Hello,

Our screening labs still prepare assay plates by hand, so nothing runs overnight. Please design an automated sample-preparation workcell: a table with a liquid handler, a store for plates, and a cart of instruments that docks to the table, with an arm that carries plates between them all. We expect to order 40 a year.

The plates are standard microplates (ANSI/SLAS, 127.76 × 85.48 × 14.35 mm, wells 9 mm apart) with barcodes. We need room for at least 300 of them, each up to 0.3 kg, and at least 1,000 pipette tips. The handler must transfer up to 1,000 µl at a time. The arm must carry 0.5 kg.

Assays change, so one person must be able to swap carts without tools, pushing them home at up to 0.5 m/s. The arm must then find every plate position without being taught again. Each of the cart's three shelves must bear 2,220 N, and the table top 2,000 N.

The cell stands in a bay of 2.6 × 2.6 m under a 2.7 m ceiling, including open doors and moving parts. Carts come and go by the aisle in front. The concrete floor may be drilled. It is mopped, and spills happen. The bay has one 120 V, 30 A outlet and compressed air at 5.5 bar. A short mains dip must not spoil a run. The operator's monitor has a VESA 100 mount.

Technicians walk up to the cell while it runs, and we don't want a fence. Steady force on a hand must stay within the 140 N of ISO/TS 15066, and the cell needs an emergency stop.

Please tell us plainly where you fall short.

Kind regards

# The design

**What the bay and the work demand**

Three things set the sizes: the 2.6 m square, the 300 plates, and a cart that may arrive heavy. I estimate the bare cart at 340 kg. Three full shelves add 3 × 2,220 N, so the dock must lift about 1,020 kg, or 10 kN. The store may hold 100 kg of plates. A hand may be anywhere near the arm.

**Putting the store under the handler**

Cart and table side by side take about 2.3 m with a store door open. A store beside them would add 0.72 m and leave the bay, so it goes under the table. It is 1,035 mm high and passes under beams at 1,145 mm. The table has no low beam at the front, so the store rolls in on its own castors and is held by two pins dropped through its base. The price is a pipetting deck at 1.39 m, which is high for loading tips by hand.

**Three hundred plates behind one picker**

Fixed stacks of 24 plates need 13 stacks. At 89 mm each that is 1.16 m, more than the 872 mm between the legs at the front. Along the table's side they would fit, but the picker would have to travel past them all. A carousel needs only one picking place. Fourteen racks of 24 hold 336 plates. Fourteen is the most that fits: at the 200 mm inner radius each rack has 45.6 mm of half-width and needs 44.7, while fifteen would leave 42.5.

The picker's blade travels from 175 to 775 mm above the floor. The lowest ledge is at 180 and the upper transfer nest at 751. A tooth in front of each ledge keeps plates in a carried rack.

Full racks weigh about 130 kg at 266 mm radius, or 9.2 kg·m². The rated 6 N·m brings them to 30°/s in 0.8 s, and a half turn takes 6.8 s. Without that limit it would take 4.4 s, but the rotor would reach 82°/s and need 1.1 s to stop at peak torque, and powered braking lasts only 0.5 s. The rotor's drive sits on top, away from spills.

**An arm whose joints carry no weight**

An arm with level axes would hold itself up: about 30 N·m at the shoulder by my mass estimates. With three upright axes on a lift, the joints only accelerate, and 6 N·m to drive and 12 to brake will do. The links of 302 and 289 mm and the hand of 150 give 741 mm. The farthest place, the carousel's nests, needs 734.

Each joint has a 10:1 gearhead and a 3:1 belt. Three arcminutes of backlash become one at the joint: 0.00029 × (741 + 439 + 150) = 0.39 mm, or ±0.19 at the plate. The nests leave 0.3 a side and have bevelled guides.

The gripper's 45 N is shared by two rubber-faced fingers. At a friction of 0.5 they hold 22 N against the plate's 5 N. The screw's 2 mm lead locks itself, so a stop drops nothing.

**Lifts that can't crush a hand**

The arm's lift uses a 16 mm ball screw of 20 mm lead. A belt would avoid whirling, but the screw shares its parts with four other slides. It gives 135 N rated against 117 N of arm and plate. At 500 mm/s it turns at 1,500 rpm. With a root of about 13.5 mm over 1,384 mm, the usual limit is near 1,060 rpm with a simply supported far end and 1,540 with a held one. So two bearing blocks hold the far end. That leaves under 3%, so whirling is to be tested at full speed.

A screw could press down hard, so the arm only rests on its nut. If a hand stops the arm, the nut runs on by up to 25 mm and a sensor stops the cell. The hand feels 117 N. The picker is limited to 95 N, or 129 N with its own weight and a plate.

**Eight channels on one ram**

Eight separately driven channels would pick single wells, but need eight drives at 9 mm pitch. Whole plates need only rows of eight, so eight 6 mm pistons share one ram. A stroke of 42 mm displaces 1,187 µl. The pistons float sideways in the ram, and their bores in an acetal block guide them.

The head's axis along the table reaches 867 mm, and the last tip column stands at 864.5. Pressing on eight tips takes about 104 N by estimate; the vertical slide gives 169. The plunger's 45 N leaves 5.6 N for each piston's seal, which must be measured. Twelve tip racks hold 1,152 tips.

**Finding the same place after every swap**

Round pins in round holes need clearance, and that clearance is the error. Three hardened balls under the cart instead settle into three 90° vee blocks on a rising plate, which fix the cart on the plate without play. At the top of the travel, spigots in the plate's bushes centre the plate itself, with 0.04 mm a side. Air springs lift the plate by 24 mm, the last 8 with the cart. The front two give 12 kN and bear about four fifths of the load, 8 kN. A foot pedal works the valve.

Two shock absorbers take 147 J each. A cart with today's instruments, about 500 kg, brings 63 J at 0.5 m/s, and a full one 127 J. Two of 58 J would stop a full cart only up to 0.47 m/s.

**Power, stops and cables**

Mains pass through the dock to a battery-backed supply in the cart, and from there back to handler and carousel. One supply thus rides through dips for the whole cell, but handler and carousel are dead while no cart is docked. In the plug, earth meets first and the signal ways last; they switch a contactor, so a bare socket is dead. A sprung cover and drains deal with the mop.

A stop first brakes every axis under power, then cuts the drives' power after 0.5 s. Door and screen switches do the same. A light curtain guards the handler's rear opening: its drives stand in 0.12 s, in which a hand at 2 m/s travels 240 mm. The nearest tip racks stand closer to the curtain than that, so there the head must run at half speed; whether it then stops in time is to be tested.

Fourteen motors each have their own drive board, and power and data run in one cable from board to board. It passes through the arm's hollow shoulder and elbow and through chains on three slides; the picker's motor leads hang in loops. A slip ring lets the wrist turn repeatedly.

**Making forty a year**

Forty cells don't pay for moulds. Most plates are laser-cut aluminium, 4 to 20 mm thick, and the frames' beams are folded from 2.5 mm steel. Arm links are milled, and their covers are laser-sintered in PA12. The post profile is different: table and cart use 10.2 m per cell, about 400 m a year, which justifies an extrusion die. The arm's column and the carousel's corner posts are extrusions too, at about 70 and 60 m a year. Racks are 1.2 mm stainless sheet with lanced ledges, so 24 shelves need no separate parts.

Rails, screws, motors, bearings, castors, switchgear, scanners and instruments are bought. Five long slides share one kit, four turning joints another, and three short slides a third.

**Assembly and service**

The floor plate and dock go down first, then the table, which is levelled and tied to them. The handler is lowered into four cups, the carousel rolls in, and the cart docks last. Racks come out by pulling a plunger. The cart's breakers sit behind a panel that folds down without tools.

**Check against the brief**

*Space:* met. About 2.3 × 2.3 m with doors open and the arm stretched, and 2.44 m high.

*Capacity:* met. 336 plates, 1,152 tips, and 1,187 µl of displacement; dosing accuracy is to be tested.

*Payload:* met for the arm's 0.5 kg and the picker's 0.3 kg. With every plate that heavy the rotor stops from 30°/s in 0.4 s at peak torque, within the 0.5 s of powered braking; this is to be tested. The doors have switches but no locks, and a hand can be inside sooner than that. Both need locks that open only once the rotor stands, which are still to be worked out. A hand can still reach the racks through the picker's open slot, so the rotor must turn slowly enough not to hurt it; that speed is still to be found.

*Shelves and table top:* met for strength. As a strip bent one way, the lowest shelf beside its hatch sees 2,220 × 1,000 / 8 / 22,300 = 12 MPa, and the table top about the same. Of the beams under the upper shelves, the top shelf's rear one bears most, as the shelf overhangs it by 170 mm: 1,480 × 872 / 8 / 2,900 = 56 MPa, against a yield of at least 140. The two steel ribs over the dock's front vees work hardest: 4 kN × 0.2 m over 5,600 mm³, at their tapped holes, is 143 MPa, against a yield of 235. The lowest shelf may sag by about 3 mm under full load, so positions are taught with the cart loaded.

*Docking at 0.5 m/s:* met, even with all shelves full: 127 J against 294. The rest is in hand because the cart's mass is an estimate, and the push comes on top.

*No re-teaching:* to be tested. Backlash leaves the dock only about 0.1 mm. The spigots' 0.04 mm, 466 mm from the centre of their circle, lets the cart turn by 0.04 × 1,243 / 466 = 0.11 mm at the carousel's nests. That uses up all of it, so closer spigots or gearheads with less backlash are still to be worked out.

*One person, no tools:* the dock needs none; the push is to be tried with a full cart.

*Supply:* not shown yet, even by taking turns, since the sum leaves out charging and the losses of the power supplies. With everything at its rating, 2,950 W would be 24.6 A. That is slightly over the 24 A often allowed for continuous load on such a circuit. So the controller never runs the centrifuge, at 400 W, together with the handler's four drives, at 10 A and 36 V or 360 W: 2,590 W is 21.6 A and leaves 290 W for charging and losses. Ride-through time is to be tested, and so is the draw with those losses while the battery recharges, which comes on top. Above 24 A, the controller must hold back more instruments.

*Air and monitor:* met. At 5.5 bar the front air springs give 12 kN against 8 kN, and the monitor's screws stand 100 × 100 mm apart.

*Barcodes:* scanners on picker and cart; reading is to be tested.

*Spills:* covered and drained at the dock; to be tested. The hatch and cable holes in the cart's deck lie over its switchgear and need seals, which aren't in the model yet.

*Hand force:* met on the arm's lift, at 117 N, and on the gripper, at 45 N. The picker's 129 N leaves only 8% on an estimated weight and screw efficiency, so it must be measured, and its current limit lowered if need be. Missed on the handler's cross and vertical slides, at 169 N, plus the head's weight on the vertical one, where screens and light curtain must keep hands out. Missed at the arm's turning joints closer than 43 mm to an axis, where 6 N·m exceeds 140 N, and within 18 mm of the axes of the picker's swing and the cart's plate rotator, at 2.5 N·m. Peak torque would double both distances, so these drives are set to give it only to brake. Covers must keep hands out of the rest, and are still to be worked out. Missed by far at the dock, which lifts with kilonewtons: hands must stay out from under the cart. Skirts on its front and sides and a guard behind the dock must see to that, with gaps still to be worked out. With the cart away, a foot on the valve would raise the plate, so the valve's stem lies 15 mm deep between two cheeks 24 mm apart, where the pedal's rod reaches it once the cart is home. A finger or a tool can still push it; the site's risk assessment must say whether that calls for a second valve, which only a docked cart opens. At 180°/s the shoulder alone moves the stretched hand at 2.3 m/s, and the elbow can add to that, so the site's risk assessment must set lower speeds where people reach in. Each drive knows only its own joint and must cap that joint's speed, low enough that all three together keep the hand to a value to be worked out from the moving mass and measured.

*Emergency stop:* missed but for the cell's own motors; the dock's air lift and the bought instruments, centrifuge included, stay on. The button must also cut the instruments' power and shut off the lift's air. That takes contactors of their own, since an opened door must not cut the instruments, and a shut-off valve; both are still to be worked out. That the centrifuge's lid stays locked without power is to be tested. The stretched arm should stop in about 0.35 s, to be tested.

The model below has no door locks, no covers at the turning joints, no skirts on the cart or guard behind the dock, no seals in the cart's deck, and no stop for the instruments and the lift's air. Nor does it set the lower speeds that keep a hand safe from the arm and, at the picker's slot, from the rotor. All of them must be in before release.

design.py (build123d, millimetres) builds the pieces and their assembly, and ends with product, the parts list, where each made piece names the folder of its shop programs. Its other words: bodies: what moves as one, the first standing still; joins: how the copies of a body hold; joints: a tree, each at 0 in the pose drawn; stops: copies that meet at the end of a range; couples: gears, screws, belts and cables; followers: pushed along until they touch; springs: their two ends; cables: drawn only; order: each copy with the way it comes from, and how far; show: about six seconds of the product at work; carries: the load of its use; yearly: how many are made in a year; spec: the ratings, loads, sizes and flows of such a product; drives: what moves each axis; tools: tool points with their payload. Part 1 of 8:

FILE: design.py
"""Sample-preparation workcell: a docking cart with a plate arm, and a table with a liquid handler over a plate carousel."""

import math
from collections import defaultdict
from dataclasses import dataclass, replace
from functools import cache

from build123d import *


# ---------------------------------------------------------------- Materials and finishes

ALU, ALU_SHEET, ALU_PROFILE = "aluminium 6061-T6", "aluminium 5052-H32", "aluminium 6063-T6"
STEEL, STEEL_SHEET, STAINLESS, ACETAL = "mild steel S235", "steel DC01", "stainless steel 304", "acetal (POM)"
NAVY, WHITE, GREY, SLATE = "#0d2656 paint", "#e8e7ee paint", "#6c707e paint", "#101b2c paint"
BRIGHT, ANODISED, ZINC = "stainless steel", "aluminium", "zinc steel"
BLACK, CHARCOAL, IVORY, RUBBER, TINTED = "black plastic", "#2b2a30 plastic", "#e4e2e8 plastic", "black rubber", "#10173f plastic"

# ---------------------------------------------------------------- Screws

RIGHT, LEFT, BACK, FRONT, UP, DOWN = (1, 0, 0), (-1, 0, 0), (0, 1, 0), (0, -1, 0), (0, 0, 1), (0, 0, -1)
CAP, BUTTON, SUNK = "ISO4762", "ISO7380", "ISO10642"
SCREW_NAME = {CAP: "Cap screw", BUTTON: "Button screw", SUNK: "Sunk screw"}
PITCH = {3: 0.5, 4: 0.7, 5: 0.8, 6: 1, 8: 1.25, 10: 1.5, 12: 1.75, 16: 2}
CLEARANCE = {3: 3.4, 4: 4.5, 5: 5.5, 6: 6.6, 8: 9}
CAP_HEAD = {3: 5.5, 4: 7, 5: 8.5, 6: 10, 8: 13}
BUTTON_HEAD = {3: 5.7, 4: 7.6, 5: 9.5, 6: 10.5, 8: 14}
COUNTERBORE = {3: 6.5, 4: 8, 5: 10, 6: 11}
SUNK_HEAD = 2.24  # x the thread
DRILL_POINT = 0.3  # x the diameter, at 118 degrees
THIN_NUT_H, NUT_H, DOWEL_HOLE, SMALL_DOWEL_HOLE = 8, 6.8, 5.98, 2.98  # reamed for pressed m6 pins
LEAD_IN, KEY_HOLE = 0.5, 13  # the chamfer of a seat; a way for an M6 screw and its key
EDGE_BREAK = 0.3  # on the cut edges of shelves and panels that a hand meets
# Screws on moving bodies, and all set screws, go in with medium thread locker.
HERE = Location()
CUT = Mode.SUBTRACT


def moved(place, point):
    return tuple(round(v, 9) for v in (place * Pos(*point)).position)


def turned(place, way):
    return tuple(round(v, 11) for v in (place * Pos(*way)).position - place.position)


def against(way):
    return tuple(-v for v in way)


@dataclass(frozen=True)
class Screws:
    """A pattern of like screws. The points lie under the heads, way is the way that they are driven, grip is what they clamp."""

    kind: str
    d: int
    length: float
    grip: float
    way: tuple
    points: list

    def at(self, place):
        return replace(self, way=turned(place, self.way), points=[moved(place, p) for p in self.points])

    def places(self):
        return [Plane(origin=p, z_dir=against(self.way)).location for p in self.points]

    def thread_depth(self):
        return math.ceil(self.length - self.grip + 1.5 * PITCH[self.d])


def grid(xs, ys, zs):
    return [(x, y, z) for x in xs for y in ys for z in zs]


def above(points, z):
    return [(x, y, z) for x, y, *_ in points]


def both(v):
    return (-v, v)


def polar(radius, angle):
    return (radius * math.cos(math.radians(angle)), radius * math.sin(math.radians(angle)))


def circle_of(radius, count, z, start=0):
    return [(*polar(radius, start + 360 * k / count), z) for k in range(count)]


def steps(first, last, pitch):
    return [first + pitch * k for k in range(int((last - first) / pitch + 1e-6) + 1)]


# ---------------------------------------------------------------- Features, used inside BuildPart


def path(points):
    """Lines through points (x, y) or (x, y, corner radius); the two ends stay sharp."""
    spots, edges = [Vector(p[0], p[1]) for p in points], []
    start = spots[0]
    for before, corner, after, given in zip(spots, spots[1:], spots[2:], points[1:]):
        radius = given[2] if len(given) > 2 else 0
        a, b = (before - corner).normalized(), (after - corner).normalized()
        half = math.radians(a.get_angle(b)) / 2
        enter, leave = (corner + way * (radius / math.tan(half)) for way in (a, b))
        if (enter - start).length > 1e-6:
            edges.append(Edge.make_line(start, enter))
        if radius:
            edges.append(Edge.make_three_point_arc(enter, corner + (a + b).normalized() * (radius / math.sin(half) - radius), leave))
        start = leave
    return edges + ([Edge.make_line(start, spots[-1])] if (spots[-1] - start).length > 1e-6 else [])


def outline(points):
    """A closed sketch through points, with their corner radii."""
    seam = tuple((a + b) / 2 for a, b in zip(points[0][:2], points[-1][:2]))
    ring = [*points, points[0]] if len(points[0]) == 2 else [seam, *points, seam]
    face = Face(Wire(path(ring)))
    return face if face.normal_at().Z > 0 else -face


def rect(x0, x1, y0, y1, r=0):
    return outline([(x, y, r) if r else (x, y) for x, y in ((x0, y0), (x1, y0), (x1, y1), (x0, y1))])


def disc(d, x=0, y=0):
    return Face(Wire.make_circle(d / 2, Plane((x, y, 0))))


def slot(d, play, x=0, y=0):
    """A hole drawn out by play each way along x."""
    return rect(x - play - d / 2, x + play + d / 2, y - d / 2, y + d / 2, d / 2)


def hollow(x0, x1, y0, y1, wall):
    """The section of a rectangular tube."""
    return rect(x0, x1, y0, y1, 1.5 * wall) - rect(x0 + wall, x1 - wall, y0 + wall, y1 - wall, 0.5 * wall)


def folded(points, t, r):
    """The section of a bent sheet. The points run along one face, the sheet lies to their left; r, or a point's third number, is the inner radius."""
    spots = [Vector(p[0], p[1]) for p in points]
    ways = [(b - a).normalized() for a, b in zip(spots, spots[1:])]
    sides = [Vector(-w.Y, w.X) for w in ways]
    near, far = [points[0]], [tuple(spots[0] + sides[0] * t)[:2]]
    for given, spot, a, b in zip(points[1:], spots[1:], sides, sides[1:]):
        inner, leftward = given[2] if len(given) > 2 else r, a.cross(b).Z > 0
        near.append((spot.X, spot.Y, inner + t * leftward))
        far.append((*tuple(spot + (a + b) * (t / (1 + a.dot(b))))[:2], inner + t * (not leftward)))
    return outline([*near, points[-1], tuple(spots[-1] + sides[-1] * t)[:2], *far[::-1]])


def along_z(sketch, z0, z1, mode=Mode.ADD):
    """Extrudes a sketch drawn in x, y."""
    extrude(Plane.XY.offset(z0) * sketch, z1 - z0, dir=UP, mode=mode)


def along_x(sketch, x0, x1, mode=Mode.ADD):
    """Extrudes a sketch drawn in y, z."""
    extrude(Plane.YZ.offset(x0) * sketch, x1 - x0, dir=RIGHT, mode=mode)


def along_y(sketch, y0, y1, mode=Mode.ADD):
    """Extrudes a sketch drawn in x, z."""
    extrude(Plane.XZ.offset(-y0) * sketch, y1 - y0, dir=BACK, mode=mode)


def block(x0, x1, y0, y1, z0, z1, mode=Mode.ADD):
    along_z(rect(x0, x1, y0, y1), z0, z1, mode)


def spun(profile, mode=Mode.ADD):
    """Revolves a profile (radius, z) about z."""
    revolve(Plane.XZ * outline(profile), Axis.Z, mode=mode)


def spun_x(profile, y=0, z=0, mode=Mode.ADD):
    """Revolves a profile (x, radius) about a line along x."""
    revolve(Pos(0, y, z) * outline(profile), Axis((0, y, z), RIGHT), mode=mode)


def bores(places, profile):
    """Cuts a hole of that profile (radius, depth) at each place."""
    tool = Solid.revolve(Plane.XZ * outline([(0, -profile[0][1]), *((r, -z) for r, z in profile if r), (0, -profile[-1][1])]), 360, Axis.Z)
    add([place * tool for place in places], mode=CUT)


def holes(d, depth, way, points, blind=False):
    bores([Plane(origin=p, z_dir=against(way)).location for p in points], [(d / 2, 0), (d / 2, depth)] + [(0, depth + DRILL_POINT * d)] * blind)


def heads(d, way, points):
    """The heads of a bought unit's own screws."""
    head = Solid.make_cone(d / 2, 0.35 * d, d / 4) - Solid.make_cylinder(d / 6, d)
    add([Plane(origin=p, z_dir=against(way)).location * head for p in points])


def clear(*patterns, sunk_by=0, start=0):
    """Clearance holes, countersunk for sunk screws; sunk_by: a counterbore above the head's face."""
    for screws in patterns:
        r, head = CLEARANCE[screws.d] / 2, SUNK_HEAD * screws.d / 2
        if start:
            mouth = [(r, start)]
        elif screws.kind == SUNK:
            mouth = [(head, 0), (r, head - r)]
        elif sunk_by:
            mouth = [(COUNTERBORE[screws.d] / 2, -sunk_by), (COUNTERBORE[screws.d] / 2, 0), (r, 0)]
        else:
            mouth = [(r, 0)]
        bores(screws.places(), [*mouth, (r, screws.grip)])


def through_tube(screws, width):
    """Screws that hold a tube by its inner wall, and the holes in the outer wall that they go in by."""
    clear(screws)
    bores(screws.places(), [(KEY_HOLE / 2, screws.grip - width), (KEY_HOLE / 2, 2 * screws.grip - width)])


def tap(*patterns, through=0):
    """Tapped holes: through a wall of that thickness, or blind, drilled two pitches past the thread."""
    for screws in patterns:
        r, core, top = screws.d / 2, (screws.d - PITCH[screws.d]) / 2, screws.grip
        end = top + (through or screws.thread_depth())
        floor = end + math.ceil(2 * PITCH[screws.d])
        bores(screws.places(), [(r, top), (r, end)] + ([] if through else [(core, end), (core, floor), (0, floor + 2 * core * DRILL_POINT)]))


def threaded(*patterns):
    """The tapped holes of a bought part."""
    for screws in patterns:
        bores(screws.places(), [(screws.d / 2, screws.grip), (screws.d / 2, screws.grip + screws.thread_depth())])


def tapped(d, depth, way, points):
    """Tapped holes that take a stud, or stay free."""
    return Screws(CAP, d, depth - 1.5 * PITCH[d], 0, way, points)


# ---------------------------------------------------------------- The list of pieces, and where their copies go

PIECES, PLACES, BODIES = {}, defaultdict(list), defaultdict(list, table=[])
ORDER, JOINS, JOINTS, STOPS, COUPLES, DRIVES, SPRINGS, CABLES = [], [], [], [], [], [], [], []


def entered(maker, entry):
    PIECES[maker.__name__[5:].replace("_", " ").capitalize()] = entry
    return cache(maker)


def made(material, finish, **more):
    return lambda maker: entered(maker, {"folder": maker.__name__[5:], "material": material, "finish": finish, **more})


def standard(name, **more):
    return lambda maker: entered(maker, {"bought": name, **more})


def bought(name, finish, grams, taps=(), studs=(), **more):
    """A unit that is sold as such; taps are screw patterns, studs (d, from, to)."""
    threads = [{"male": False, "d": s.d, "pitch": PITCH[s.d], "from": moved(p, (0, 0, -s.grip)), "to": moved(p, (0, 0, -s.grip - s.thread_depth()))} for s in taps for p in s.places()]
    threads += [{"male": True, "d": d, "pitch": PITCH[d], "from": a, "to": b} for d, a, b in studs]
    return lambda maker: entered(maker, {"bought": name, "finish": finish, "grams": grams, **({"threads": threads} if threads else {}), **more})


class Bench:
    """A group that is built aside. It notes each copy's place and body, and the step that puts it on."""

    def __init__(self, name, frame, body):
        self.name, self.frame, self.body, self.steps = name, frame, body, []

    def copy(self, piece, place=HERE, body=None):
        PLACES[piece].append(self.frame * place)
        BODIES[body or self.body].append(f"{piece}-{len(PLACES[piece])}")
        return BODIES[body or self.body][-1]

    def step(self, copies, side=UP, travel=60, then=None):
        """then: a second straight move, where the first ends in a closed corner."""
        way = {"path": [turned(self.frame, [v * travel for v in side]), turned(self.frame, then)]} if then else {"from": turned(self.frame, side), "travel": travel}
        self.steps.append({"put": copies, **(way if self.steps else {})})
        return copies

    def put(self, piece, place=HERE, side=UP, travel=60, body=None, then=None):
        return self.step([self.copy(piece, place, body)], side, travel, then)[0]

    def put_all(self, piece, places, side=UP, travel=60, body=None, then=None):
        return self.step([self.copy(piece, place, body) for place in places], side, travel, then)

    def put_unit(self, pieces, place=HERE, side=UP, travel=60, bodies=None):
        return self.step([self.copy(piece, place, body) for piece, body in zip(pieces, bodies or [None] * len(pieces))], side, travel)

    def screw(self, *patterns, place=HERE, body=None, then=None):
        for screws in (pattern.at(place) for pattern in patterns):
            size = f"M{screws.d}x{screws.length}"
            PIECES[f"{SCREW_NAME[screws.kind]} {size}"] = {"bought": f"{screws.kind} {size}", "finish": BRIGHT}
            self.put_all(f"{SCREW_NAME[screws.kind]} {size}", screws.places(), against(screws.way), screws.length + 2, body, then and turned(place, then))

    def aside(self, name, place=HERE, body=None):
        return Bench(name, self.frame * place, body or self.body)

    def take(self, group, side=UP, travel=60, then=None):
        ORDER.append({"group": group.name, "steps": group.steps})
        self.step(["@" + group.name], side, travel, then)

    def joint(self, name, kind, on, at, axis, span=None, **more):
        JOINTS.append({"name": name, "type": kind, "on": on, "moves": name, "at": moved(self.frame, at), "axis": turned(self.frame, axis), **({"range": span} if span else {}), **more})


def join(kind, *pairs):
    JOINS.extend([a, b, kind] for a, b in pairs)


def stop(joint, at, a, b):
    STOPS.append({"joint": joint, "at": at, "between": [a, b]})


def quarter(k, x=0, y=0, z=0):
    return Pos(x, y, z) * Rot(0, 0, 90 * k)


def corners(width, length):
    """The four corners of a frame, each with its x along one side and its y along the other."""
    return [quarter(0), quarter(1, width, 0), quarter(2, width, length), quarter(3, 0, length)]


# ---------------------------------------------------------------- Standard parts


@cache
def make_screw(kind, d, length):
    r, tip = d / 2, min(0.12 * d, 0.6)
    if kind == CAP:
        rim, top = CAP_HEAD[d] / 2, d
        head = [(r, 0), (rim, 0), (rim, 0.9 * d), (rim - 0.08 * d, top)]
    elif kind == BUTTON:
        rim, top = BUTTON_HEAD[d] / 2, 0.55 * d
        head = [(r, 0), (rim, 0), (rim, 0.08 * d), (0.85 * rim, 0.28 * d), (0.42 * d, top)]
    else:
        rim, top = SUNK_HEAD * r, 0
        head = [(r, r - rim), (rim, 0)]
    with BuildPart() as part:
        spun([(0, -length), (r - tip, -length), (r, tip - length), *head, (0, top)])
        along_z(outline([polar((0.46 if kind == CAP else 0.36) * d, 60 * k) for k in range(6)]), top - 0.4 * d, top, CUT)
    return part.part


def ring(bore, outside, height, edge=0):
    """A plain ring on z = 0; edge chamfers its outside."""
    a, b = bore / 2, outside / 2
    with BuildPart() as part:
        spun([(a, 0), (b - edge, 0), (b, edge), (b, height - edge), (b - edge, height), (a, height)] if edge else [(a, 0), (b, 0), (b, height), (a, height)])
    return part.part


def pillar(d, height, thread):
    """A round spacer, tapped at both ends."""
    with BuildPart() as part:
        along_z(disc(d), 0, height)
        tap(tapped(thread, 2.5 * thread, UP, [(0, 0, 0)]), tapped(thread, 2.5 * thread, DOWN, [(0, 0, height)]))
    return part.part


def pillar_screws(d, plate, way, points, kind=SUNK):
    """Screws through a plate into pillars."""
    return Screws(kind, d, next(n for n in (12, 16, 20, 25, 30) if n >= plate + 1.3 * d), plate, way, points)


def hex_nut(d, flats, height):
    with BuildPart() as part:
        along_z(outline([polar(flats / 2 / math.cos(math.radians(30)), 60 * k) for k in range(6)]) - disc(d), 0, height)
    return part.part


@standard("ISO4035 M16")
def make_thin_nut():
    return hex_nut(16, 24, THIN_NUT_H)


def dowel(d, length):
    with BuildPart() as part:
        spun([(0, 0), (0.4 * d, 0), (d / 2, 0.1 * d), (d / 2, length - 0.1 * d), (0.4 * d, length), (0, length)])
    return part.part


@standard("ISO2338 6x16")
def make_dowel_pin():
    return dowel(6, 16)


@standard("ISO2338 3x10")
def make_small_dowel():
    return dowel(3, 10)


GROMMET_D, SMALL_GROMMET_D = 28, 14  # the holes


def grommet(hole):
    """Its lip lies on z = 0; the ribs squeeze 0.2 a side."""
    r = hole / 2
    with BuildPart() as part:
        spun([(r - 2, -10), (r - 0.5, -10), (r + 0.2, -9), (r + 0.2, 0), (r + 2, 0), (r + 2, 1.5), (r - 2, 1.5)])
    return part.part


@bought("ribbed cable grommet for hole 28", RUBBER, 3, material="rubber")
def make_grommet():
    return grommet(GROMMET_D)


@bought("ribbed cable grommet for hole 14", RUBBER, 1, material="rubber")
def make_small_grommet():
    return grommet(SMALL_GROMMET_D)


def fit_grommets(bench, plate, points, piece="Grommet", body=None):
    join("press", *((name, plate) for name in bench.put_all(piece, [Pos(p) for p in points], travel=12, body=body)))


EARTH_SCREW, LUG_L = Screws(BUTTON, 5, 8, 2, DOWN, [(0, 0, 2)]), 20
earths = {}  # module: body, frame of its earth lug; within a module, the screws' bare seats and threads bond the pieces


@bought("earth ring terminal M5 on a toothed washer", ZINC, 3)
def make_earth_lug():
    with BuildPart() as part:
        along_z(disc(10) + rect(0, LUG_L, -3, 3) - disc(5.3), 0, EARTH_SCREW.grip)
        along_x(rect(-3, 3, 0, 6, 2), 9, LUG_L)
    return part.part


def fit_earth(bench, module, place):
    bench.put("Earth lug", place, travel=10)
    bench.screw(EARTH_SCREW, place=place)
    earths[module] = (bench.body, bench.frame * place)


CHAIN, CHAIN_Z, CHAIN_END_L, CHAIN_LOOP = 12, 9, 24, 76  # an energy chain's size, the height of its middle, its end link, the width of its loop
CHAIN_SCREWS = Screws(BUTTON, 3, 8, 3, DOWN, grid([0], both(14), [3]))


@bought("end link of a 12 mm energy chain, with strain relief", BLACK, 8)
def make_chain_end():
    with BuildPart() as part:
        along_x(rect(-18, 18, 0, CHAIN_SCREWS.grip) + rect(-9, 9, 0, 2 * CHAIN_Z) - rect(*both(CHAIN / 2), CHAIN_Z - CHAIN / 2, CHAIN_Z + CHAIN / 2), *both(CHAIN_END_L / 2))
        clear(CHAIN_SCREWS)
    return part.part


chains = defaultdict(list)  # axis: body and frame of its chain's moving and fixed end, with x toward the loop


def fit_chain_end(bench, axis, place, body=None):
    bench.put("Chain end", place, turned(place, UP), 20, body)
    bench.screw(CHAIN_SCREWS, place=place, body=body)
    chains[axis].append((body or bench.body, bench.frame * place))


def facing(at, z, x=None):
    """A frame at that point with its z, and its x, along these ways."""
    return Plane(origin=at, x_dir=x, z_dir=z).location


cell = Bench("cell", HERE, "table")

# ================================================================ Frames: posts, beams and shelves

POST, POST_CHAMFER, POST_FLAT, POST_CENTRE = 64, 38, 28, 33
BEAM_T, BEAM_R, BEAM_RELIEF, BEAM_BOLT_Y = 2.5, 2, 5, 17
SHELF_T, SHELF_GAP = 12, 0.5
POST_SECTION = [(POST_CHAMFER, 0, 1.5), (POST, 0, 1.5), (POST, POST_FLAT, 1.5), (POST_FLAT, POST, 1.5), (0, POST, 1.5), (0, POST_CHAMFER, 1.5)]
POST_OUTER_FACE = Pos(POST_CHAMFER / 2, POST_CHAMFER / 2) * Rot(0, 0, -45)  # y points into the post
POST_THICKNESS = (POST + POST_FLAT - POST_CHAMFER) / math.sqrt(2)


def beam_screws(length, heights):
    return [Screws(CAP, 6, 12, BEAM_T, way, grid([x], [BEAM_BOLT_Y], heights)) for x, way in ((BEAM_T, LEFT), (length - BEAM_T, RIGHT))]


def post_taps(heights, d=6, inset=BEAM_BOLT_Y):
    return [tapped(d, 2 * d, LEFT, grid([POST], [inset], heights)), tapped(d, 2 * d, FRONT, grid([inset], [POST], heights))]


def post_top_screw(z):
    return Screws(SUNK, 8, 25, SHELF_T, DOWN, [(POST_CENTRE, POST_CENTRE, z + SHELF_T)])


def shelf_screws(length, z, count):
    """Through a shelf into the top flange of a beam."""
    return Screws(SUNK, 5, 20, SHELF_T, DOWN, grid([round(length * (k + 0.5) / count) for k in range(count)], [BEAM_BOLT_Y], [z + SHELF_T]))


RIVET_BUSH_D, RIVET_BUSH_L = 8.5, 7


@bought("rivet bush M5 for sheet 2.5", ZINC, 3, taps=[tapped(5, RIVET_BUSH_L, DOWN, [(0, 0, 0)])])
def make_rivet_bush():  # its knurled shank is pressed in and its lip riveted flush; drawn as a plain press fit
    r = RIVET_BUSH_D / 2 + 0.03
    with BuildPart() as part:
        spun([(2.5, 0), (r, 0), (r, -BEAM_T), (5.5, -BEAM_T), (5.5, -RIVET_BUSH_L), (2.5, -RIVET_BUSH_L)])
    return part.part


def bush_places(screws):
    return [place * Pos(0, 0, -screws.grip) for place in screws.places()]


def gusset_screws(length):
    return replace(GUSSET_SCREWS[0], points=grid((GUSSET_BOLT, length - GUSSET_BOLT), [BEAM_BOLT_Y], [-BEAM_T]))


def tray(length, height, bolts, *bushed):
    """A beam or panel folded from sheet: a flange at top and bottom, and a bolting tab at each end. bushed: screw patterns that go into rivet bushes."""
    along_x(folded([(POST_FLAT, height), (0, height), (0, 0), (POST_FLAT, 0)], BEAM_T, BEAM_R), BEAM_RELIEF, length - BEAM_RELIEF)
    along_z(folded([(0, POST_FLAT), (0, 0), (length, 0), (length, POST_FLAT)], BEAM_T, BEAM_R), BEAM_RELIEF, height - BEAM_RELIEF)
    clear(*beam_screws(length, bolts))
    for screws in bushed:
        bores(bush_places(screws), [(RIVET_BUSH_D / 2, 0), (RIVET_BUSH_D / 2, BEAM_T)])


def bolt_beam(bench, piece, corner, z, length, bolts, *bushed):
    place = corner * Pos(POST, 0, z)
    if bushed:
        beam = bench.aside(f"{piece.lower()} {len(PLACES[piece]) + 1}", place)
        name = beam.put(piece)
        for screws in bushed:
            join("press", *((bush, name) for bush in beam.put_all("Rivet bush", bush_places(screws), screws.way, 4, then=(0, 40, 0))))
        bench.take(beam, turned(corner, FRONT))
    else:
        name = bench.put(piece, place, turned(corner, FRONT))
    bench.screw(*beam_screws(length, bolts), place=place, then=(0, 30, 0))
    return name


def chamfered(width, length):
    c = POST_CHAMFER
    return [(c, 0, 3), (width - c, 0, 3), (width, c, 3), (width, length - c, 3), (width - c, length, 3), (c, length, 3), (0, length - c, 3), (0, c, 3)]


# ================================================================ Table

TABLE_W, TABLE_L, TABLE_H = 1000, 1400, 1232
LEG_Z0, LEG_Z1 = 36, TABLE_H - SHELF_T
TOP_BEAM_H, LOW_BEAM_H = 75, 88
TOP_BEAM_Z = LEG_Z1 - TOP_BEAM_H
TOP_BEAM_BOLTS, LOW_BEAM_BOLTS = (18, 57), (20, 68)
TABLE_CORNERS = corners(TABLE_W, TABLE_L)
END_BEAM, SIDE_BEAM = TABLE_W - 2 * POST, TABLE_L - 2 * POST
TABLE_SIDES = [(END_BEAM, 2), (SIDE_BEAM, 3)] * 2  # length, screws for the top
GUSSET, GUSSET_Y, GUSSET_BOLT = 48, 4, 32
GUSSET_SCREWS = [Screws(BUTTON, 5, 10, BEAM_T, UP, [(GUSSET_BOLT, BEAM_BOLT_Y, -BEAM_T)]), Screws(BUTTON, 5, 8, BEAM_T, LEFT, [(BEAM_T, BEAM_BOLT_Y, -GUSSET_BOLT)])]
DOUBLER_T, DOUBLER_L, DOUBLER_H = 4, 70, 72
DOUBLERS = [Pos(0, 0, LOW_BEAM_H / 2), Pos(END_BEAM, 0, LOW_BEAM_H / 2) * Rot(0, 180, 0)]
DOUBLER_SCREWS = Screws(BUTTON, 5, 8, BEAM_T, BACK, grid((32, 78), [0], [0]))
SPARE_INSET = 38  # of the top's spare threads
SPARE_TAPS = tapped(6, SHELF_T, DOWN, grid((0, *both(374)), both(TABLE_L / 2 - SPARE_INSET), [0]) + grid(both(TABLE_W / 2 - SPARE_INSET), (*both(180), *both(520), *both(560)), [0]) + grid(both(425), [-560], [0]))
FOOT_NECK, FOOT_STEM_TOP = 18, 70  # each leg is levelled from 10 lower to 2 higher
FLOOR_PLATE_T = 10
TIE_XS = (36, 400, 1100)  # along the left low beam: one for the dock, two for the floor plate
TIE_TAPS, TIE_L = tapped(8, FLOOR_PLATE_T, DOWN, grid(TIE_XS, [BEAM_BOLT_Y], [FLOOR_PLATE_T - LEG_Z0])), 55
LEFT_LOW_BEAM = TABLE_CORNERS[3] * Pos(POST, 0, LEG_Z0)
HANDLER_AT = (35, 240, 1287)
HANDLER_FEET = grid((250, 735), (42, 1110), [0])
CUP_D, CUP_H, CUP_FLOOR, PAD_D = 56, 20, 12, 36
CUPS = [(HANDLER_AT[0] + x, HANDLER_AT[1] + y, TABLE_H) for x, y, _ in HANDLER_FEET]
CUP_SCREW = Screws(CAP, 6, 30, SHELF_T + CUP_FLOOR, UP, [(0, 0, -SHELF_T)])  # through top and cup into the handler's foot
GUARD_X, GUARD_Y, GUARD_TOP = (14, 58), (204, 234), 1838
GUARD_SCREWS = Screws(CAP, 6, 25, SHELF_T, UP, grid([44], (211, 227), [LEG_Z1]))
TOP_SCREWS = [post_top_screw(LEG_Z1).at(c) for c in TABLE_CORNERS] + [shelf_screws(n, LEG_Z1, k).at(c * Pos(POST, 0, 0)) for c, (n, k) in zip(TABLE_CORNERS, TABLE_SIDES)]
TABLE_CABLE_HOLE, TABLE_EARTH = (120, 1300, TABLE_H), quarter(2, 195, 1290, TABLE_H)


@made(ALU_PROFILE, WHITE)
def make_table_leg():
    with BuildPart() as part:
        along_z(outline(POST_SECTION), LEG_Z0, LEG_Z1)
        tap(*post_taps([LEG_Z0 + z for z in LOW_BEAM_BOLTS] + steps(200, 1050, 50) + [TOP_BEAM_Z + z for z in TOP_BEAM_BOLTS]))
        tap(*post_taps([TOP_BEAM_Z - GUSSET_BOLT], 5), post_top_screw(LEG_Z1), tapped(16, 48, UP, [(POST_CENTRE, POST_CENTRE, LEG_Z0)]))
        tap(tapped(8, 12, BACK, grid([0], [0], (965, 1115))).at(POST_OUTER_FACE))
        tap(tapped(5, 8, BACK, grid(both(4), [0], [1143])).at(POST_OUTER_FACE))
        tap(tapped(6, 8, BACK, grid([51], [0], (80, 925))), tapped(6, 8, RIGHT, grid([0], [51], (80, 925))))
    return part.part


def top_beam(length, count):
    with BuildPart() as part:
        tray(length, TOP_BEAM_H, TOP_BEAM_BOLTS, shelf_screws(length, TOP_BEAM_H, count), gusset_screws(length))
    return part.part


@made(STEEL_SHEET, NAVY)
def make_top_end_beam():
    return top_beam(*TABLE_SIDES[0])


@made(STEEL_SHEET, NAVY)
def make_top_side_beam():
    return top_beam(*TABLE_SIDES[1])


@made(STEEL_SHEET, NAVY)
def make_low_end_beam():
    with BuildPart() as part:
        tray(END_BEAM, LOW_BEAM_H, LOW_BEAM_BOLTS)
        holes(CLEARANCE[5], BEAM_T, DOWN, above(shelf_screws(END_BEAM, 0, 4).points, LOW_BEAM_H))  # spare, for a low shelf
        holes(CLEARANCE[6], BEAM_T, BACK, grid([END_BEAM / 2], [0], LOW_BEAM_BOLTS))
        clear(*(DOUBLER_SCREWS.at(p) for p in DOUBLERS))
    return part.part


@made(STEEL, ZINC)
def make_beam_doubler():
    with BuildPart() as part:
        along_y(rect(20, 20 + DOUBLER_L, *both(DOUBLER_H / 2), 6), BEAM_T, BEAM_T + DOUBLER_T)
        tap(DOUBLER_SCREWS, through=DOUBLER_T)
    return part.part


@made(STEEL_SHEET, NAVY)
def make_low_side_beam():
    with BuildPart() as part:
        tray(SIDE_BEAM, LOW_BEAM_H, LOW_BEAM_BOLTS)
        holes(CLEARANCE[5], BEAM_T, DOWN, grid({SIDE_BEAM / 2 + s * x for x in (0, 190, 380, 430, 530, 565) for s in both(1)}, [BEAM_BOLT_Y], [LOW_BEAM_H]))
        holes(CLEARANCE[8], BEAM_T, UP, above(TIE_TAPS.points, 0))
    return part.part


@made(STEEL_SHEET, WHITE)
def make_gusset():
    edge, root = BEAM_T + BEAM_R + 1, 9
    with BuildPart() as part:
        along_y(outline([(root, -edge), (GUSSET, -edge), (edge, -GUSSET), (edge, -root)]), GUSSET_Y, GUSSET_Y + BEAM_T)
        along_x(folded([(POST_FLAT, 0), (GUSSET_Y, 0), (GUSSET_Y, -edge)], BEAM_T, BEAM_R), root, GUSSET)
        along_z(folded([(0, POST_FLAT), (0, GUSSET_Y), (edge, GUSSET_Y)], BEAM_T, BEAM_R), -GUSSET, -root)
        clear(*GUSSET_SCREWS)
    return part.part


@made(ALU, SLATE)
def make_table_top():
    with BuildPart() as part:
        along_z(outline(chamfered(TABLE_W, TABLE_L)), LEG_Z1, TABLE_H)
        along_z(rect(370, 520, 330, 460, 8), LEG_Z1, TABLE_H, CUT)  # for a waste chute; this cell uses a waste box
        along_z(rect(330, 700, 720, 1220, 20), LEG_Z1, TABLE_H, CUT)  # hatch under the handler
        holes(26, SHELF_T, DOWN, [(x, y, TABLE_H) for x, y in ((885, 140), (885, 715), (885, 760), (885, 1315), (297, 205))])
        holes(GROMMET_D, SHELF_T, DOWN, [TABLE_CABLE_HOLE])
        clear(*TOP_SCREWS, GUARD_SCREWS, *(CUP_SCREW.at(Pos(cup)) for cup in CUPS))
        tap(EARTH_SCREW.at(TABLE_EARTH), SPARE_TAPS.at(Pos(TABLE_W / 2, TABLE_L / 2, TABLE_H)), through=SHELF_T)
    return part.part


@made(ALU, SLATE)
def make_floor_plate():
    with BuildPart() as part:
        along_z(outline([(68, 10, 15), (828, 10, 15), (828, 1060, 15), (0, 1060, 15), (0, 150, 15), (68, 150, 15)]), 0, FLOOR_PLATE_T)
        tap(replace(TIE_TAPS, points=TIE_TAPS.points[1:]).at(LEFT_LOW_BEAM), DROP_PIN_SCREWS.at(CAROUSEL), through=FLOOR_PLATE_T)
    return part.part


@bought("stud DIN 976 M8 x 55", BRIGHT, 18, studs=[(8, (0, 0, 0), (0, 0, TIE_L))])
def make_tie_stud():  # its two nuts take hold of the low beam once the table is level
    return dowel(8, TIE_L)


@standard("ISO4032 M8")
def make_tie_nut():
    return hex_nut(8, 13, NUT_H)


@made(ALU, SLATE)
def make_foot_cup():
    seat = PAD_D / 2 + 0.3
    with BuildPart() as part:
        spun([(0, 0), (CUP_D / 2 - 0.5, 0), (CUP_D / 2, 0.5), (CUP_D / 2, CUP_H - 2), (CUP_D / 2 - 2, CUP_H), (seat + 1, CUP_H), (seat, CUP_H - 1), (seat, CUP_FLOOR), (0, CUP_FLOOR)])
        clear(CUP_SCREW)
    return part.part


@made(ALU_PROFILE, ANODISED)
def make_guard_post():
    with BuildPart() as part:
        along_z(rect(*GUARD_X, *GUARD_Y, 3), TABLE_H, GUARD_TOP)
        tap(GUARD_SCREWS)
    return part.part


@bought("levelling foot M16, pad 62", BRIGHT, 260, studs=[(16, (0, 0, FOOT_NECK), (0, 0, FOOT_STEM_TOP))])
def make_levelling_foot():
    with BuildPart() as part:
        spun([(0, 0), (31, 0), (31, 7, 2), (14, 15), (11, FOOT_NECK), (8, FOOT_NECK), (8, FOOT_STEM_TOP - 1), (7, FOOT_STEM_TOP), (0, FOOT_STEM_TOP)])
    return part.part


def build_table():
    table = cell.aside("table frame")
    table.put_all("Table leg", TABLE_CORNERS)
    for k, (corner, (length, count)) in enumerate(zip(TABLE_CORNERS, TABLE_SIDES)):
        kind = "side" if k % 2 else "end"
        bolt_beam(table, f"Top {kind} beam", corner, TOP_BEAM_Z, length, TOP_BEAM_BOLTS, shelf_screws(length, TOP_BEAM_H, count), gusset_screws(length))
        if k:
            bolt_beam(table, f"Low {kind} beam", corner, LEG_Z0, length, LOW_BEAM_BOLTS)
        for end in (corner * Pos(POST, 0, TOP_BEAM_Z), corner * Pos(POST + length, 0, TOP_BEAM_Z) * Rot(0, 90, 0)):
            table.put("Gusset", end, DOWN)
            table.screw(*GUSSET_SCREWS, place=end, then=(0, 30, 0))
    for end in (TABLE_CORNERS[2] * Pos(POST, 0, LEG_Z0) * p for p in DOUBLERS):
        table.put("Beam doubler", end, FRONT)
        table.screw(DOUBLER_SCREWS, place=end)
    feet = [c * Pos(POST_CENTRE, POST_CENTRE, 0) for c in TABLE_CORNERS]
    table.put_all("Thin nut", [foot * Pos(0, 0, LEG_Z0 - THIN_NUT_H) for foot in feet], DOWN)
    table.put_all("Levelling foot", feet, DOWN)
    fit_grommets(table, table.put("Table top"), [TABLE_CABLE_HOLE])
    table.screw(*TOP_SCREWS)
    fit_earth(table, "table", TABLE_EARTH)
    table.put("Guard post")
    table.screw(GUARD_SCREWS)
    ties = lambda z: [LEFT_LOW_BEAM * Pos(p) for p in above(TIE_TAPS.points, z)]
    cell.put_all("Tie stud", ties(0.5 - LEG_Z0))
    cell.put_all("Tie nut", ties(-NUT_H))
    cell.take(table)
    cell.put_all("Tie nut", ties(BEAM_T), travel=20, then=(100, 0, 100))


# ================================================================ Drive board, one beside each motor

BOARD_L, BOARD_W, BOARD_T, BOARD_R, HOLDER_H = 68, 42, 1.6, 4, 4.5
BOARD_HOLES = [(x, y) for x in both(30) for y in both(17)]
BOARD_SCREWS = Screws(CAP, 3, 10, HOLDER_H + BOARD_T, DOWN, [(x, y, HOLDER_H + BOARD_T) for x, y in BOARD_HOLES])
SOCKETS = {"in": (-25, -8), "out": (-25, 8), "motor": (28, 0)}


@made("FR4", "green plastic")
def make_drive_board():
    with BuildPart() as part:
        along_z(rect(*both(BOARD_L / 2), *both(BOARD_W / 2), BOARD_R), 0, BOARD_T)
        holes(3.2, BOARD_T, UP, [(x, y, 0) for x, y in BOARD_HOLES])
    return part.part


@made("PA12", BLACK)
def make_board_holder():
    with BuildPart() as part:
        along_z(rect(*both(BOARD_L / 2), *both(BOARD_W / 2), BOARD_R), 0, 1)
        for x, y in BOARD_HOLES:
            along_z(disc(7, x, y), 1, HOLDER_H)
        clear(BOARD_SCREWS)
    return part.part


boards = {}  # axis: body, frame of the board's top face


def fit_board(bench, axis, place):
    side, drive = turned(place, UP), bench.aside(axis + " drive", place)
    drive.put("Board holder")
    drive.put("Drive board", Pos(0, 0, HOLDER_H))
    bench.take(drive, side, 10)
    bench.screw(BOARD_SCREWS, place=place)
    boards[axis] = (bench.body, drive.frame * Pos(0, 0, HOLDER_H + BOARD_T))


def supply_screws(t):
    return Screws(SUNK, 4, next(n for n in (12, 16, 20) if n >= t + 4), t, UP, grid(both(75), both(25), [-t]))


@bought("servo power supply 120 V to 36 V 16.6 A, fused, with regeneration clamp, fan and terminal cover", ANODISED, 1100, taps=[supply_screws(6)])
def make_drive_supply():
    with BuildPart() as part:
        block(-107.5, 107.5, -57.5, 57.5, 0, 50)
        block(-107.5, -92, -50, 50, 22, 50, CUT)  # terminals
        along_z(disc(58, 55) - disc(24, 55), 47, 50, CUT)
        threaded(supply_screws(6))
    return part.part


supplies = {}  # module: body, frame of its supply


def fit_supply(bench, module, place, t):
    bench.put("Drive supply", place)
    bench.screw(supply_screws(t), place=place)
    supplies[module] = (bench.body, bench.frame * place)


motors = {}  # axis: body, frame of the motor's socket with z along the lead

# ================================================================ Long slide: rail, ball screw and servo
# x runs along the travel from the saddle's first position, z stands on the base.

RAIL_W, RAIL_H, RAIL_HOLE_Y, RAIL_PITCH, RAIL_PIN_DEPTH = 42, 9.5, 11.5, 40, 7  # MGW15
CARRIAGE_L, CARRIAGE_H = 74, 16
SADDLE_L, SLIDE_W, SLIDE_H = 74, 60, 60
SCREW_D, SCREW_Z, SCREW_LEAD, JOURNAL_D, BEARING_GRIP = 16, 36, 16, 10, 0.01  # k5 where pressed, g6 and H6 where a ring slides or is clamped
NUT_D, NUT_L, NUT_FLANGE = 32, 38, 10
BUMPER_L, BUMPER_Y, BUMPER_Z = 15, 25.5, 10
STOP_PAD_W, STOP_PAD_Z = 8.5, (3.5, 19.5)  # beside the rail, above its dowels and below the nut's flange
OVERRUN = SADDLE_L / 2 + BUMPER_L  # from the saddle's middle to a bearing block
MOUNT_L, END_BLOCK_L, END_BLOCK_PITCH, BEARING_BLOCK_H = 50, 16, 30, 57
BEARING_6000, BEARING_3000 = (10, 15.1, 26, 8), (10, 16.5, 26, 12)  # bore, inner ring, outside, width
BEARING_SEAT_D, RETAINER_T, LOCK_NUT_L, END_FLOAT = BEARING_6000[2] + BEARING_GRIP, 2, 5, 1.5
BEARING_PROUD = 0.15  # the fixed bearing stands out of its seat, so that the retainer clamps the narrowest ring too
FIXED_BEARING_X = BEARING_PROUD - OVERRUN
LOCK_NUT_X = FIXED_BEARING_X - BEARING_3000[3]
SERVO, SERVO_L, SERVO_PILOT, SERVO_SHAFT, COUPLING_BORE = 40, 100, 30, 8, 22.1  # flange 40: two screws on PCD 46
SERVO_NEWTON_MM, SCREW_EFFICIENCY = 480, 0.9
SERVO_X = -OVERRUN - MOUNT_L
COUPLING_X, COUPLING_L, COUPLING_R, SET_SCREW_L, FLAT_Z = SERVO_X + 8, 24, 9.5, 4, SCREW_Z + 3.5
COUPLING_HUBS = (COUPLING_X + 5, COUPLING_X + COUPLING_L - 5)  # its set screws; a ball screw ends in a seat of the motor shaft's size, as for a BK10, which its lock nut passes
COUPLING_TAPS = tapped(4, COUPLING_R - SERVO_SHAFT / 2 + 0.5, DOWN, grid(COUPLING_HUBS, [0], [SCREW_Z + COUPLING_R]))
CARRIAGE_SCREWS = Screws(CAP, 4, 40, 36, DOWN, grid(both(17.5), both(22.5), [CARRIAGE_H + 36]))
NUT_SCREWS = Screws(CAP, 4, 12, 5, RIGHT, grid([-SADDLE_L / 2 - 5], both(21), [SCREW_Z]))
LIFT_OFF, NUT_PIN_D, NUT_PIN_HEAD = 25, 5, 4  # how far a nut can leave a saddle that only rests on it; the two pins that keep it from turning
SERVO_SCREWS = Screws(CAP, 4, 14, 6, RIGHT, [(SERVO_X - 6, s, SCREW_Z + s) for s in both(16.25)])
MOUNT_SCREWS = Screws(CAP, 5, 60, 53, DOWN, grid([-OVERRUN - MOUNT_L / 2], both(23), [53]))
END_BLOCK_SCREWS = Screws(CAP, 5, 60, 53, DOWN, grid([END_BLOCK_L / 2], both(23), [53]))
RETAINER_SCREWS = Screws(SUNK, 3, 8, RETAINER_T + BEARING_PROUD, LEFT, grid([FIXED_BEARING_X + RETAINER_T], both(14), (SCREW_Z - 14, SCREW_Z + 14)))
GUIDE = "wide profile rail guide MGW15H, cut to length"
SERVO_MOTOR = "brushless servo motor 36 V 100 W 3 A, 0.48 Nm to 2000 rpm, with multi-turn encoder and power-off brake"


def ball_screw(lead=SCREW_LEAD):
    return f"ball screw {SCREW_D} x {lead} with flanged nut, ends machined"


def stop_pad(shore):
    return f"self-adhesive polyurethane rubber pad {STOP_PAD_W} x {STOP_PAD_Z[1] - STOP_PAD_Z[0]:g}, {shore} Shore A, cut to length"


def lock_thread(male):
    """M10 x 1, behind a ball screw's fixed bearing."""
    return [{"male": male, "d": JOURNAL_D, "pitch": 1, "from": (LOCK_NUT_X + male, 0, SCREW_Z), "to": (LOCK_NUT_X - LOCK_NUT_L - male, 0, SCREW_Z)}]


def saddle_screws(t):
    """What fixes a plate of that thickness on a saddle."""
    return Screws(SUNK, 5, next(n for n in (14, 16, 20, 25) if n >= t + 8), t, DOWN, grid(both(30), both(22), [SLIDE_H + t]))


def set_screw_flat(x0, x1):
    block(x0, x1, *both(SERVO_SHAFT / 2), FLAT_Z, FLAT_Z + 1, CUT)

@dataclass(frozen=True)
class Slide:
    name: str
    stroke: float
    at: float  # where the saddle stands
    frame: Location
    speed: float
    lead: float = SCREW_LEAD
    trail: float = 0  # to a second saddle, where the load hangs far out
    beside: float = 0  # to a second rail, where the load would roll one carriage
    pitch: float = RAIL_PITCH  # the lifts' rails take a screw in every other pair of holes, and only these are drawn
    end_blocks: int = 1  # two hold a long screw's end straight
    overload: float = 2  # the drive's current limit, x the rated current
    lift_off: bool = False  # the second saddle rests on the nut, which therefore can't pull the load down
    padded: bool = False  # a heavy, fast slide has two stop pads at each end, in place of one bumper
    margin: float = 0  # more room at each end, for longer pads

    def run(self):
        return self.stroke + self.trail + 2 * self.margin

    def rails(self):
        return [self.frame] + [self.frame * Pos(0, self.beside, 0)] * bool(self.beside)

    def rail_screws(self):
        span = (self.run() + 2 * OVERRUN - 20) // self.pitch * self.pitch
        return Screws(CAP, 4, 12, 5, DOWN, grid(steps((self.run() - span) / 2, (self.run() + span) / 2, self.pitch), both(RAIL_HOLE_Y), [5]))

    def rail_pins(self, z):
        """The first rail is pushed against two dowels."""
        screws = self.rail_screws().points
        return [self.frame * Pos(x, -RAIL_W / 2 - 1.5, z) for x, _, _ in (screws[0], screws[-1])]

    def ends(self):
        return [Pos(self.run() + OVERRUN + END_BLOCK_PITCH * k, 0, 0) for k in range(self.end_blocks)]

    def block_screws(self):
        return [MOUNT_SCREWS.at(self.frame), *(END_BLOCK_SCREWS.at(self.frame * end) for end in self.ends())]

    def drill_base(self, through=0, local=HERE):
        tap(*(screws.at(local) for screws in (*(self.rail_screws().at(rail) for rail in self.rails()), *self.block_screws())), through=through)
        holes(SMALL_DOWEL_HOLE, RAIL_PIN_DEPTH, turned(local * self.frame, DOWN), [(local * pin).position for pin in self.rail_pins(0)], blind=True)

    def saddle(self):
        return self.frame * Pos(self.at, 0, 0)

    def saddles(self):
        return [self.saddle()] + [self.saddle() * Pos(self.trail, 0, 0)] * bool(self.trail)

    def rail(self):
        w = RAIL_W / 2
        with BuildPart() as part:
            along_x(outline([(-w, 0), (w, 0), (w, 4.5), (w - 1.5, 6), (w, 7.5), (w, RAIL_H), (-w, RAIL_H), (-w, 7.5), (1.5 - w, 6), (-w, 4.5)]), 1 - OVERRUN, self.run() + OVERRUN - 1)
            clear(self.rail_screws(), sunk_by=5)
        return part.part

    def screw(self):
        r, i, j, far = SCREW_D / 2, JOURNAL_D / 2, (JOURNAL_D + BEARING_GRIP) / 2, self.run() + OVERRUN
        near_tip, far_tip = COUPLING_X + COUPLING_L / 2, self.ends()[-1].position.X + BEARING_6000[3]
        seat, step = SERVO_SHAFT / 2, COUPLING_X + COUPLING_L
        with BuildPart() as part:
            spun_x([(near_tip, 0), (near_tip, seat - 0.5), (near_tip + 0.5, seat), (step, seat), (step, i - 0.6), (step + 0.6, i), (FIXED_BEARING_X, i), (FIXED_BEARING_X, r - 1), (1 - OVERRUN, r - 1), (2 - OVERRUN, r),
                    (far - 2, r), (far - 1, r - 1), (far, r - 1), (far, j), (far_tip - 0.5, j), (far_tip, j - 0.5), (far_tip, 0)], z=SCREW_Z)
            set_screw_flat(near_tip, step - 1)
        return part.part

    def pad(self):
        with BuildPart() as part:
            block(0, BUMPER_L + self.margin, *both(STOP_PAD_W / 2), *STOP_PAD_Z)
        return part.part

    def fit(self, base, plate):
        """Builds the slide on that plate. The screw is fixed in the motor mount, and floats in the end block."""
        axis, up, here = self.name.lower(), turned(self.frame, UP), Pos(self.at, 0, 0)
        spin, outriggers = axis + " screw", [rail * here for rail in self.rails()[1:]]
        join("press", *((pin, plate) for pin in base.put_all("Small dowel", self.rail_pins(-RAIL_PIN_DEPTH), up)))
        base.put_all(f"{self.name} rail", self.rails(), up)
        base.screw(*(self.rail_screws().at(rail) for rail in self.rails()))
        carriages = base.put_all("Carriage", self.saddles() + outriggers, turned(self.frame, LEFT), self.at + self.trail + 2 * OVERRUN, axis)
        kit, driven = base.aside(axis + " screw unit", self.frame), here * Pos(self.trail, 0, 0)
        screw, nut = kit.step([kit.copy(f"{self.name} screw", body=spin), kit.copy("Ball nut" if self.lead == SCREW_LEAD else f"{self.name} nut", driven, axis)])
        saddle = kit.put("Saddle", driven, RIGHT, self.run() + 150, axis)
        if self.lift_off:
            join("rests", (saddle, nut))
            kit.put_all("Nut pin", [driven * place for place in bush_places(NUT_SCREWS)], LEFT, body=axis)
        else:
            kit.screw(NUT_SCREWS, place=driven, body=axis)
        if self.trail:
            kit.put("Saddle", here, LEFT, self.run(), axis)
        blocks = []
        for end in self.ends():
            if blocks:
                kit.put("Journal spacer", end * facing((0, 0, SCREW_Z), LEFT), RIGHT, body=spin)
            join("press", (kit.put_unit(["Screw bearing outer", "Screw bearing inner"], end * facing((0, 0, SCREW_Z), RIGHT), RIGHT, bodies=[None, spin])[1], screw))
            blocks.append(kit.put("End block", end, RIGHT))
        fixed = kit.aside(axis + " motor mount")
        mount = fixed.put("Motor mount")
        fixed.put_unit(["Fixed bearing outer", "Fixed bearing inner"], facing((FIXED_BEARING_X, 0, SCREW_Z), LEFT), RIGHT, bodies=[None, spin])
        fixed.put("Bearing retainer", side=RIGHT)
        fixed.screw(RETAINER_SCREWS)
        kit.take(fixed, LEFT)
        kit.put("Lock nut", side=LEFT, body=spin)
        first, last = self.margin - self.at, self.margin + self.stroke - self.at
        for housing, x, way, limit, carriage in ((mount, -OVERRUN, RIGHT, first, carriages[0]), (blocks[0], self.run() + OVERRUN, LEFT, last, carriages[bool(self.trail)])):
            if self.padded:
                bumpers = kit.put_all(f"{self.name} pad", [facing((x, y, 0), UP, way) for y in both((SLIDE_W - STOP_PAD_W) / 2)], DOWN, 20)
            else:
                bumpers = [kit.put("Bumper", facing((x, BUMPER_Y, BUMPER_Z), way), DOWN, 20)]
            join("glue", *((bumper, housing) for bumper in bumpers))
            stop(axis, limit, carriage, bumpers[-1])
        kit.put("Coupling", side=LEFT, body=spin)
        stator, rotor = kit.put_unit(["Servo stator", "Servo rotor"], side=LEFT, bodies=[None, spin])
        kit.screw(SERVO_SCREWS)
        kit.put_all("Set screw", [Pos(x, 0, FLAT_Z + SET_SCREW_L) for x in COUPLING_HUBS], body=spin)
        base.take(kit, up, 70)
        base.screw(*self.block_screws())  # each block is tightened with the saddle run up to it
        for place in outriggers:
            base.put("Saddle", place, up, body=axis)
        base.screw(*(CARRIAGE_SCREWS.at(place) for place in self.saddles() + outriggers), body=axis)
        kit.joint(axis, "slide", base.body, (self.at, 0, RAIL_H), RIGHT, [first, last])
        kit.joint(spin, "hinge", base.body, (-OVERRUN, 0, SCREW_Z), RIGHT)
        COUPLES.append({"follows": spin, "drive": axis, "ratio": -360 / self.lead, "between": [screw, nut], "unit": True})
        thrust = math.floor(2 * math.pi * SERVO_NEWTON_MM * SCREW_EFFICIENCY / self.lead)
        DRIVES.append({"joint": axis, "by": [stator, rotor], "rated": thrust, "peak": round(self.overload * thrust), "speed": self.speed, "brake": True})
        motors[axis] = (base.body, kit.frame * facing((SERVO_X - SERVO_L + 12, SERVO / 2 + 6, SCREW_Z), UP))


@bought(GUIDE, BRIGHT, 210, taps=[CARRIAGE_SCREWS])
def make_carriage():
    w = RAIL_W / 2 + 0.05
    with BuildPart() as part:
        block(*both(CARRIAGE_L / 2), *both(SLIDE_W / 2), 3.4, CARRIAGE_H)
        along_x(outline([(-w, 0), (w, 0), (w, 4.55), (w - 1.45, 6), (w, 7.45), (w, RAIL_H + 0.05), (-w, RAIL_H + 0.05), (-w, 7.45), (1.45 - w, 6), (-w, 4.55)]), *both(CARRIAGE_L / 2), CUT)
        threaded(CARRIAGE_SCREWS)
    return part.part


def nut_flange(d):
    return disc(d, 0, SCREW_Z) & rect(-30, 30, SCREW_Z - 17, SCREW_Z + 17)


def ball_nut(sliding=False):
    face = -SADDLE_L / 2
    with BuildPart() as part:
        along_x(nut_flange(53), face - NUT_FLANGE, face)
        along_x(disc(NUT_D - (0.1 if sliding else 0.03), 0, SCREW_Z), face, face + NUT_L)
        along_x(disc(SCREW_D + 0.1, 0, SCREW_Z), face - NUT_FLANGE, face + NUT_L, CUT)
        if sliding:
            holes(NUT_PIN_D + 0.1, NUT_FLANGE, LEFT, [place.position for place in bush_places(NUT_SCREWS)])
        else:
            clear(NUT_SCREWS, sunk_by=5)
    return part.part


NUT_PIN_THREAD = NUT_SCREWS.length - NUT_SCREWS.grip


@bought("shoulder screw 5 x 35, M4", BRIGHT, 8, studs=[(4, (0, 0, 0), (0, 0, -NUT_PIN_THREAD))])
def make_nut_pin():
    neck = NUT_FLANGE + LIFT_OFF
    with BuildPart() as part:
        spun([(0, -NUT_PIN_THREAD), (1.5, -NUT_PIN_THREAD), (2, 0.5 - NUT_PIN_THREAD), (2, 0), (NUT_PIN_D / 2, 0), (NUT_PIN_D / 2, neck), (4.5, neck), (4.5, neck + NUT_PIN_HEAD), (0, neck + NUT_PIN_HEAD)])
        along_z(outline([polar(1.73, 60 * k) for k in range(6)]), neck + 1.5, neck + NUT_PIN_HEAD, CUT)
    return part.part


@bought(ball_screw(), BRIGHT, 230)
def make_ball_nut():
    return ball_nut()


@made(ALU, ANODISED)
def make_saddle():
    with BuildPart() as part:
        along_z(rect(*both(SADDLE_L / 2), *both(SLIDE_W / 2), 2), CARRIAGE_H, SLIDE_H)
        bores([facing((-SADDLE_L / 2, 0, SCREW_Z), LEFT)], [(NUT_D / 2 + LEAD_IN, 0), (NUT_D / 2, LEAD_IN), (NUT_D / 2, NUT_L + 1), (10, NUT_L + 1), (10, SADDLE_L)])
        clear(CARRIAGE_SCREWS, sunk_by=8)
        tap(NUT_SCREWS, saddle_screws(10))
    return part.part


def bearing_seat(at, way, depth, length):
    r = BEARING_SEAT_D / 2
    bores([facing(at, against(way))], [(r + LEAD_IN, 0), (r, LEAD_IN), (r, depth), (COUPLING_BORE / 2, depth), (COUPLING_BORE / 2, length)])


@made(ALU, ANODISED)
def make_motor_mount():
    with BuildPart() as part:
        along_x(rect(*both(SLIDE_W / 2), 0, BEARING_BLOCK_H, 1), SERVO_X, -OVERRUN)
        bearing_seat((-OVERRUN, 0, SCREW_Z), LEFT, BEARING_3000[3] - BEARING_PROUD, MOUNT_L)
        holes(SERVO_PILOT + 0.1, 3, RIGHT, [(SERVO_X, 0, SCREW_Z)])
        along_z(rect(COUPLING_X + 1, COUPLING_X + COUPLING_L - 1, -7, 7, 5.5), SCREW_Z, BEARING_BLOCK_H, CUT)  # for the coupling's key
        clear(MOUNT_SCREWS, sunk_by=4)
        tap(SERVO_SCREWS, RETAINER_SCREWS)
    return part.part


@made(ALU, ANODISED)
def make_end_block():
    with BuildPart() as part:
        along_x(rect(*both(SLIDE_W / 2), 0, BEARING_BLOCK_H, 1), 0, END_BLOCK_L)
        bearing_seat((0, 0, SCREW_Z), RIGHT, BEARING_6000[3] + END_FLOAT, END_BLOCK_L)
        clear(END_BLOCK_SCREWS, sunk_by=4)
    return part.part


@made(ALU, ANODISED)
def make_journal_spacer():
    """The shoulder for the bearing of a second end block."""
    bore, r, length = JOURNAL_D / 2 + 0.05, SCREW_D / 2, END_BLOCK_PITCH - BEARING_6000[3]
    with BuildPart() as part:
        spun([(bore, 0), (r - 1, 0), (r, 1), (r, length - 1), (r - 1, length), (bore, length)])
    return part.part


@standard("BEARING 6000")
def make_screw_bearing_inner():
    return ring(*BEARING_6000[:2], BEARING_6000[3])


@standard("BEARING 6000")
def make_screw_bearing_outer():
    return ring(BEARING_6000[1] + 0.1, *BEARING_6000[2:], 0.3)


FIXED_BEARING = "double-row angular contact bearing 3000, 10 x 26 x 12, preloaded"


@bought(FIXED_BEARING, BRIGHT, 9)
def make_fixed_bearing_inner():
    return ring(*BEARING_3000[:2], BEARING_3000[3])


@bought(FIXED_BEARING, BRIGHT, 18)
def make_fixed_bearing_outer():
    return ring(BEARING_3000[1] + 0.1, *BEARING_3000[2:], 0.3)


@made(STAINLESS, BRIGHT)
def make_bearing_retainer():
    with BuildPart() as part:
        along_x(rect(-20, 20, SCREW_Z - 20, SCREW_Z + 20, 5) - disc(COUPLING_BORE, 0, SCREW_Z), FIXED_BEARING_X, FIXED_BEARING_X + RETAINER_T)
        clear(RETAINER_SCREWS)
    return part.part


@bought("self-locking bearing nut M10 x 1, 14 across flats", "blackened steel", 4, threads=lock_thread(False))
def make_lock_nut():
    with BuildPart() as part:
        along_x(Pos(0, SCREW_Z) * (outline([polar(8, 60 * k) for k in range(6)]) - disc(JOURNAL_D)), LOCK_NUT_X - LOCK_NUT_L, LOCK_NUT_X)
    return part.part


@bought("self-adhesive rubber bumper 8 x 15", RUBBER, 1, material="rubber")
def make_bumper():
    with BuildPart() as part:
        spun([(0, 0), (4, 0), (3.5, BUMPER_L), (0, BUMPER_L)])
    return part.part


@bought("bellows coupling 19 x 24 for set screws, bores 8 and 8", BRIGHT, 17, taps=[COUPLING_TAPS])
def make_coupling():
    x0, x1, r, bore = COUPLING_X, COUPLING_X + COUPLING_L, COUPLING_R, SERVO_SHAFT / 2
    with BuildPart() as part:
        spun_x([(x0, bore), (x0, r), (x0 + 9, r), (x0 + 9, 8), (x1 - 9, 8), (x1 - 9, r), (x1, r), (x1, bore)], z=SCREW_Z)
        threaded(COUPLING_TAPS)
    return part.part
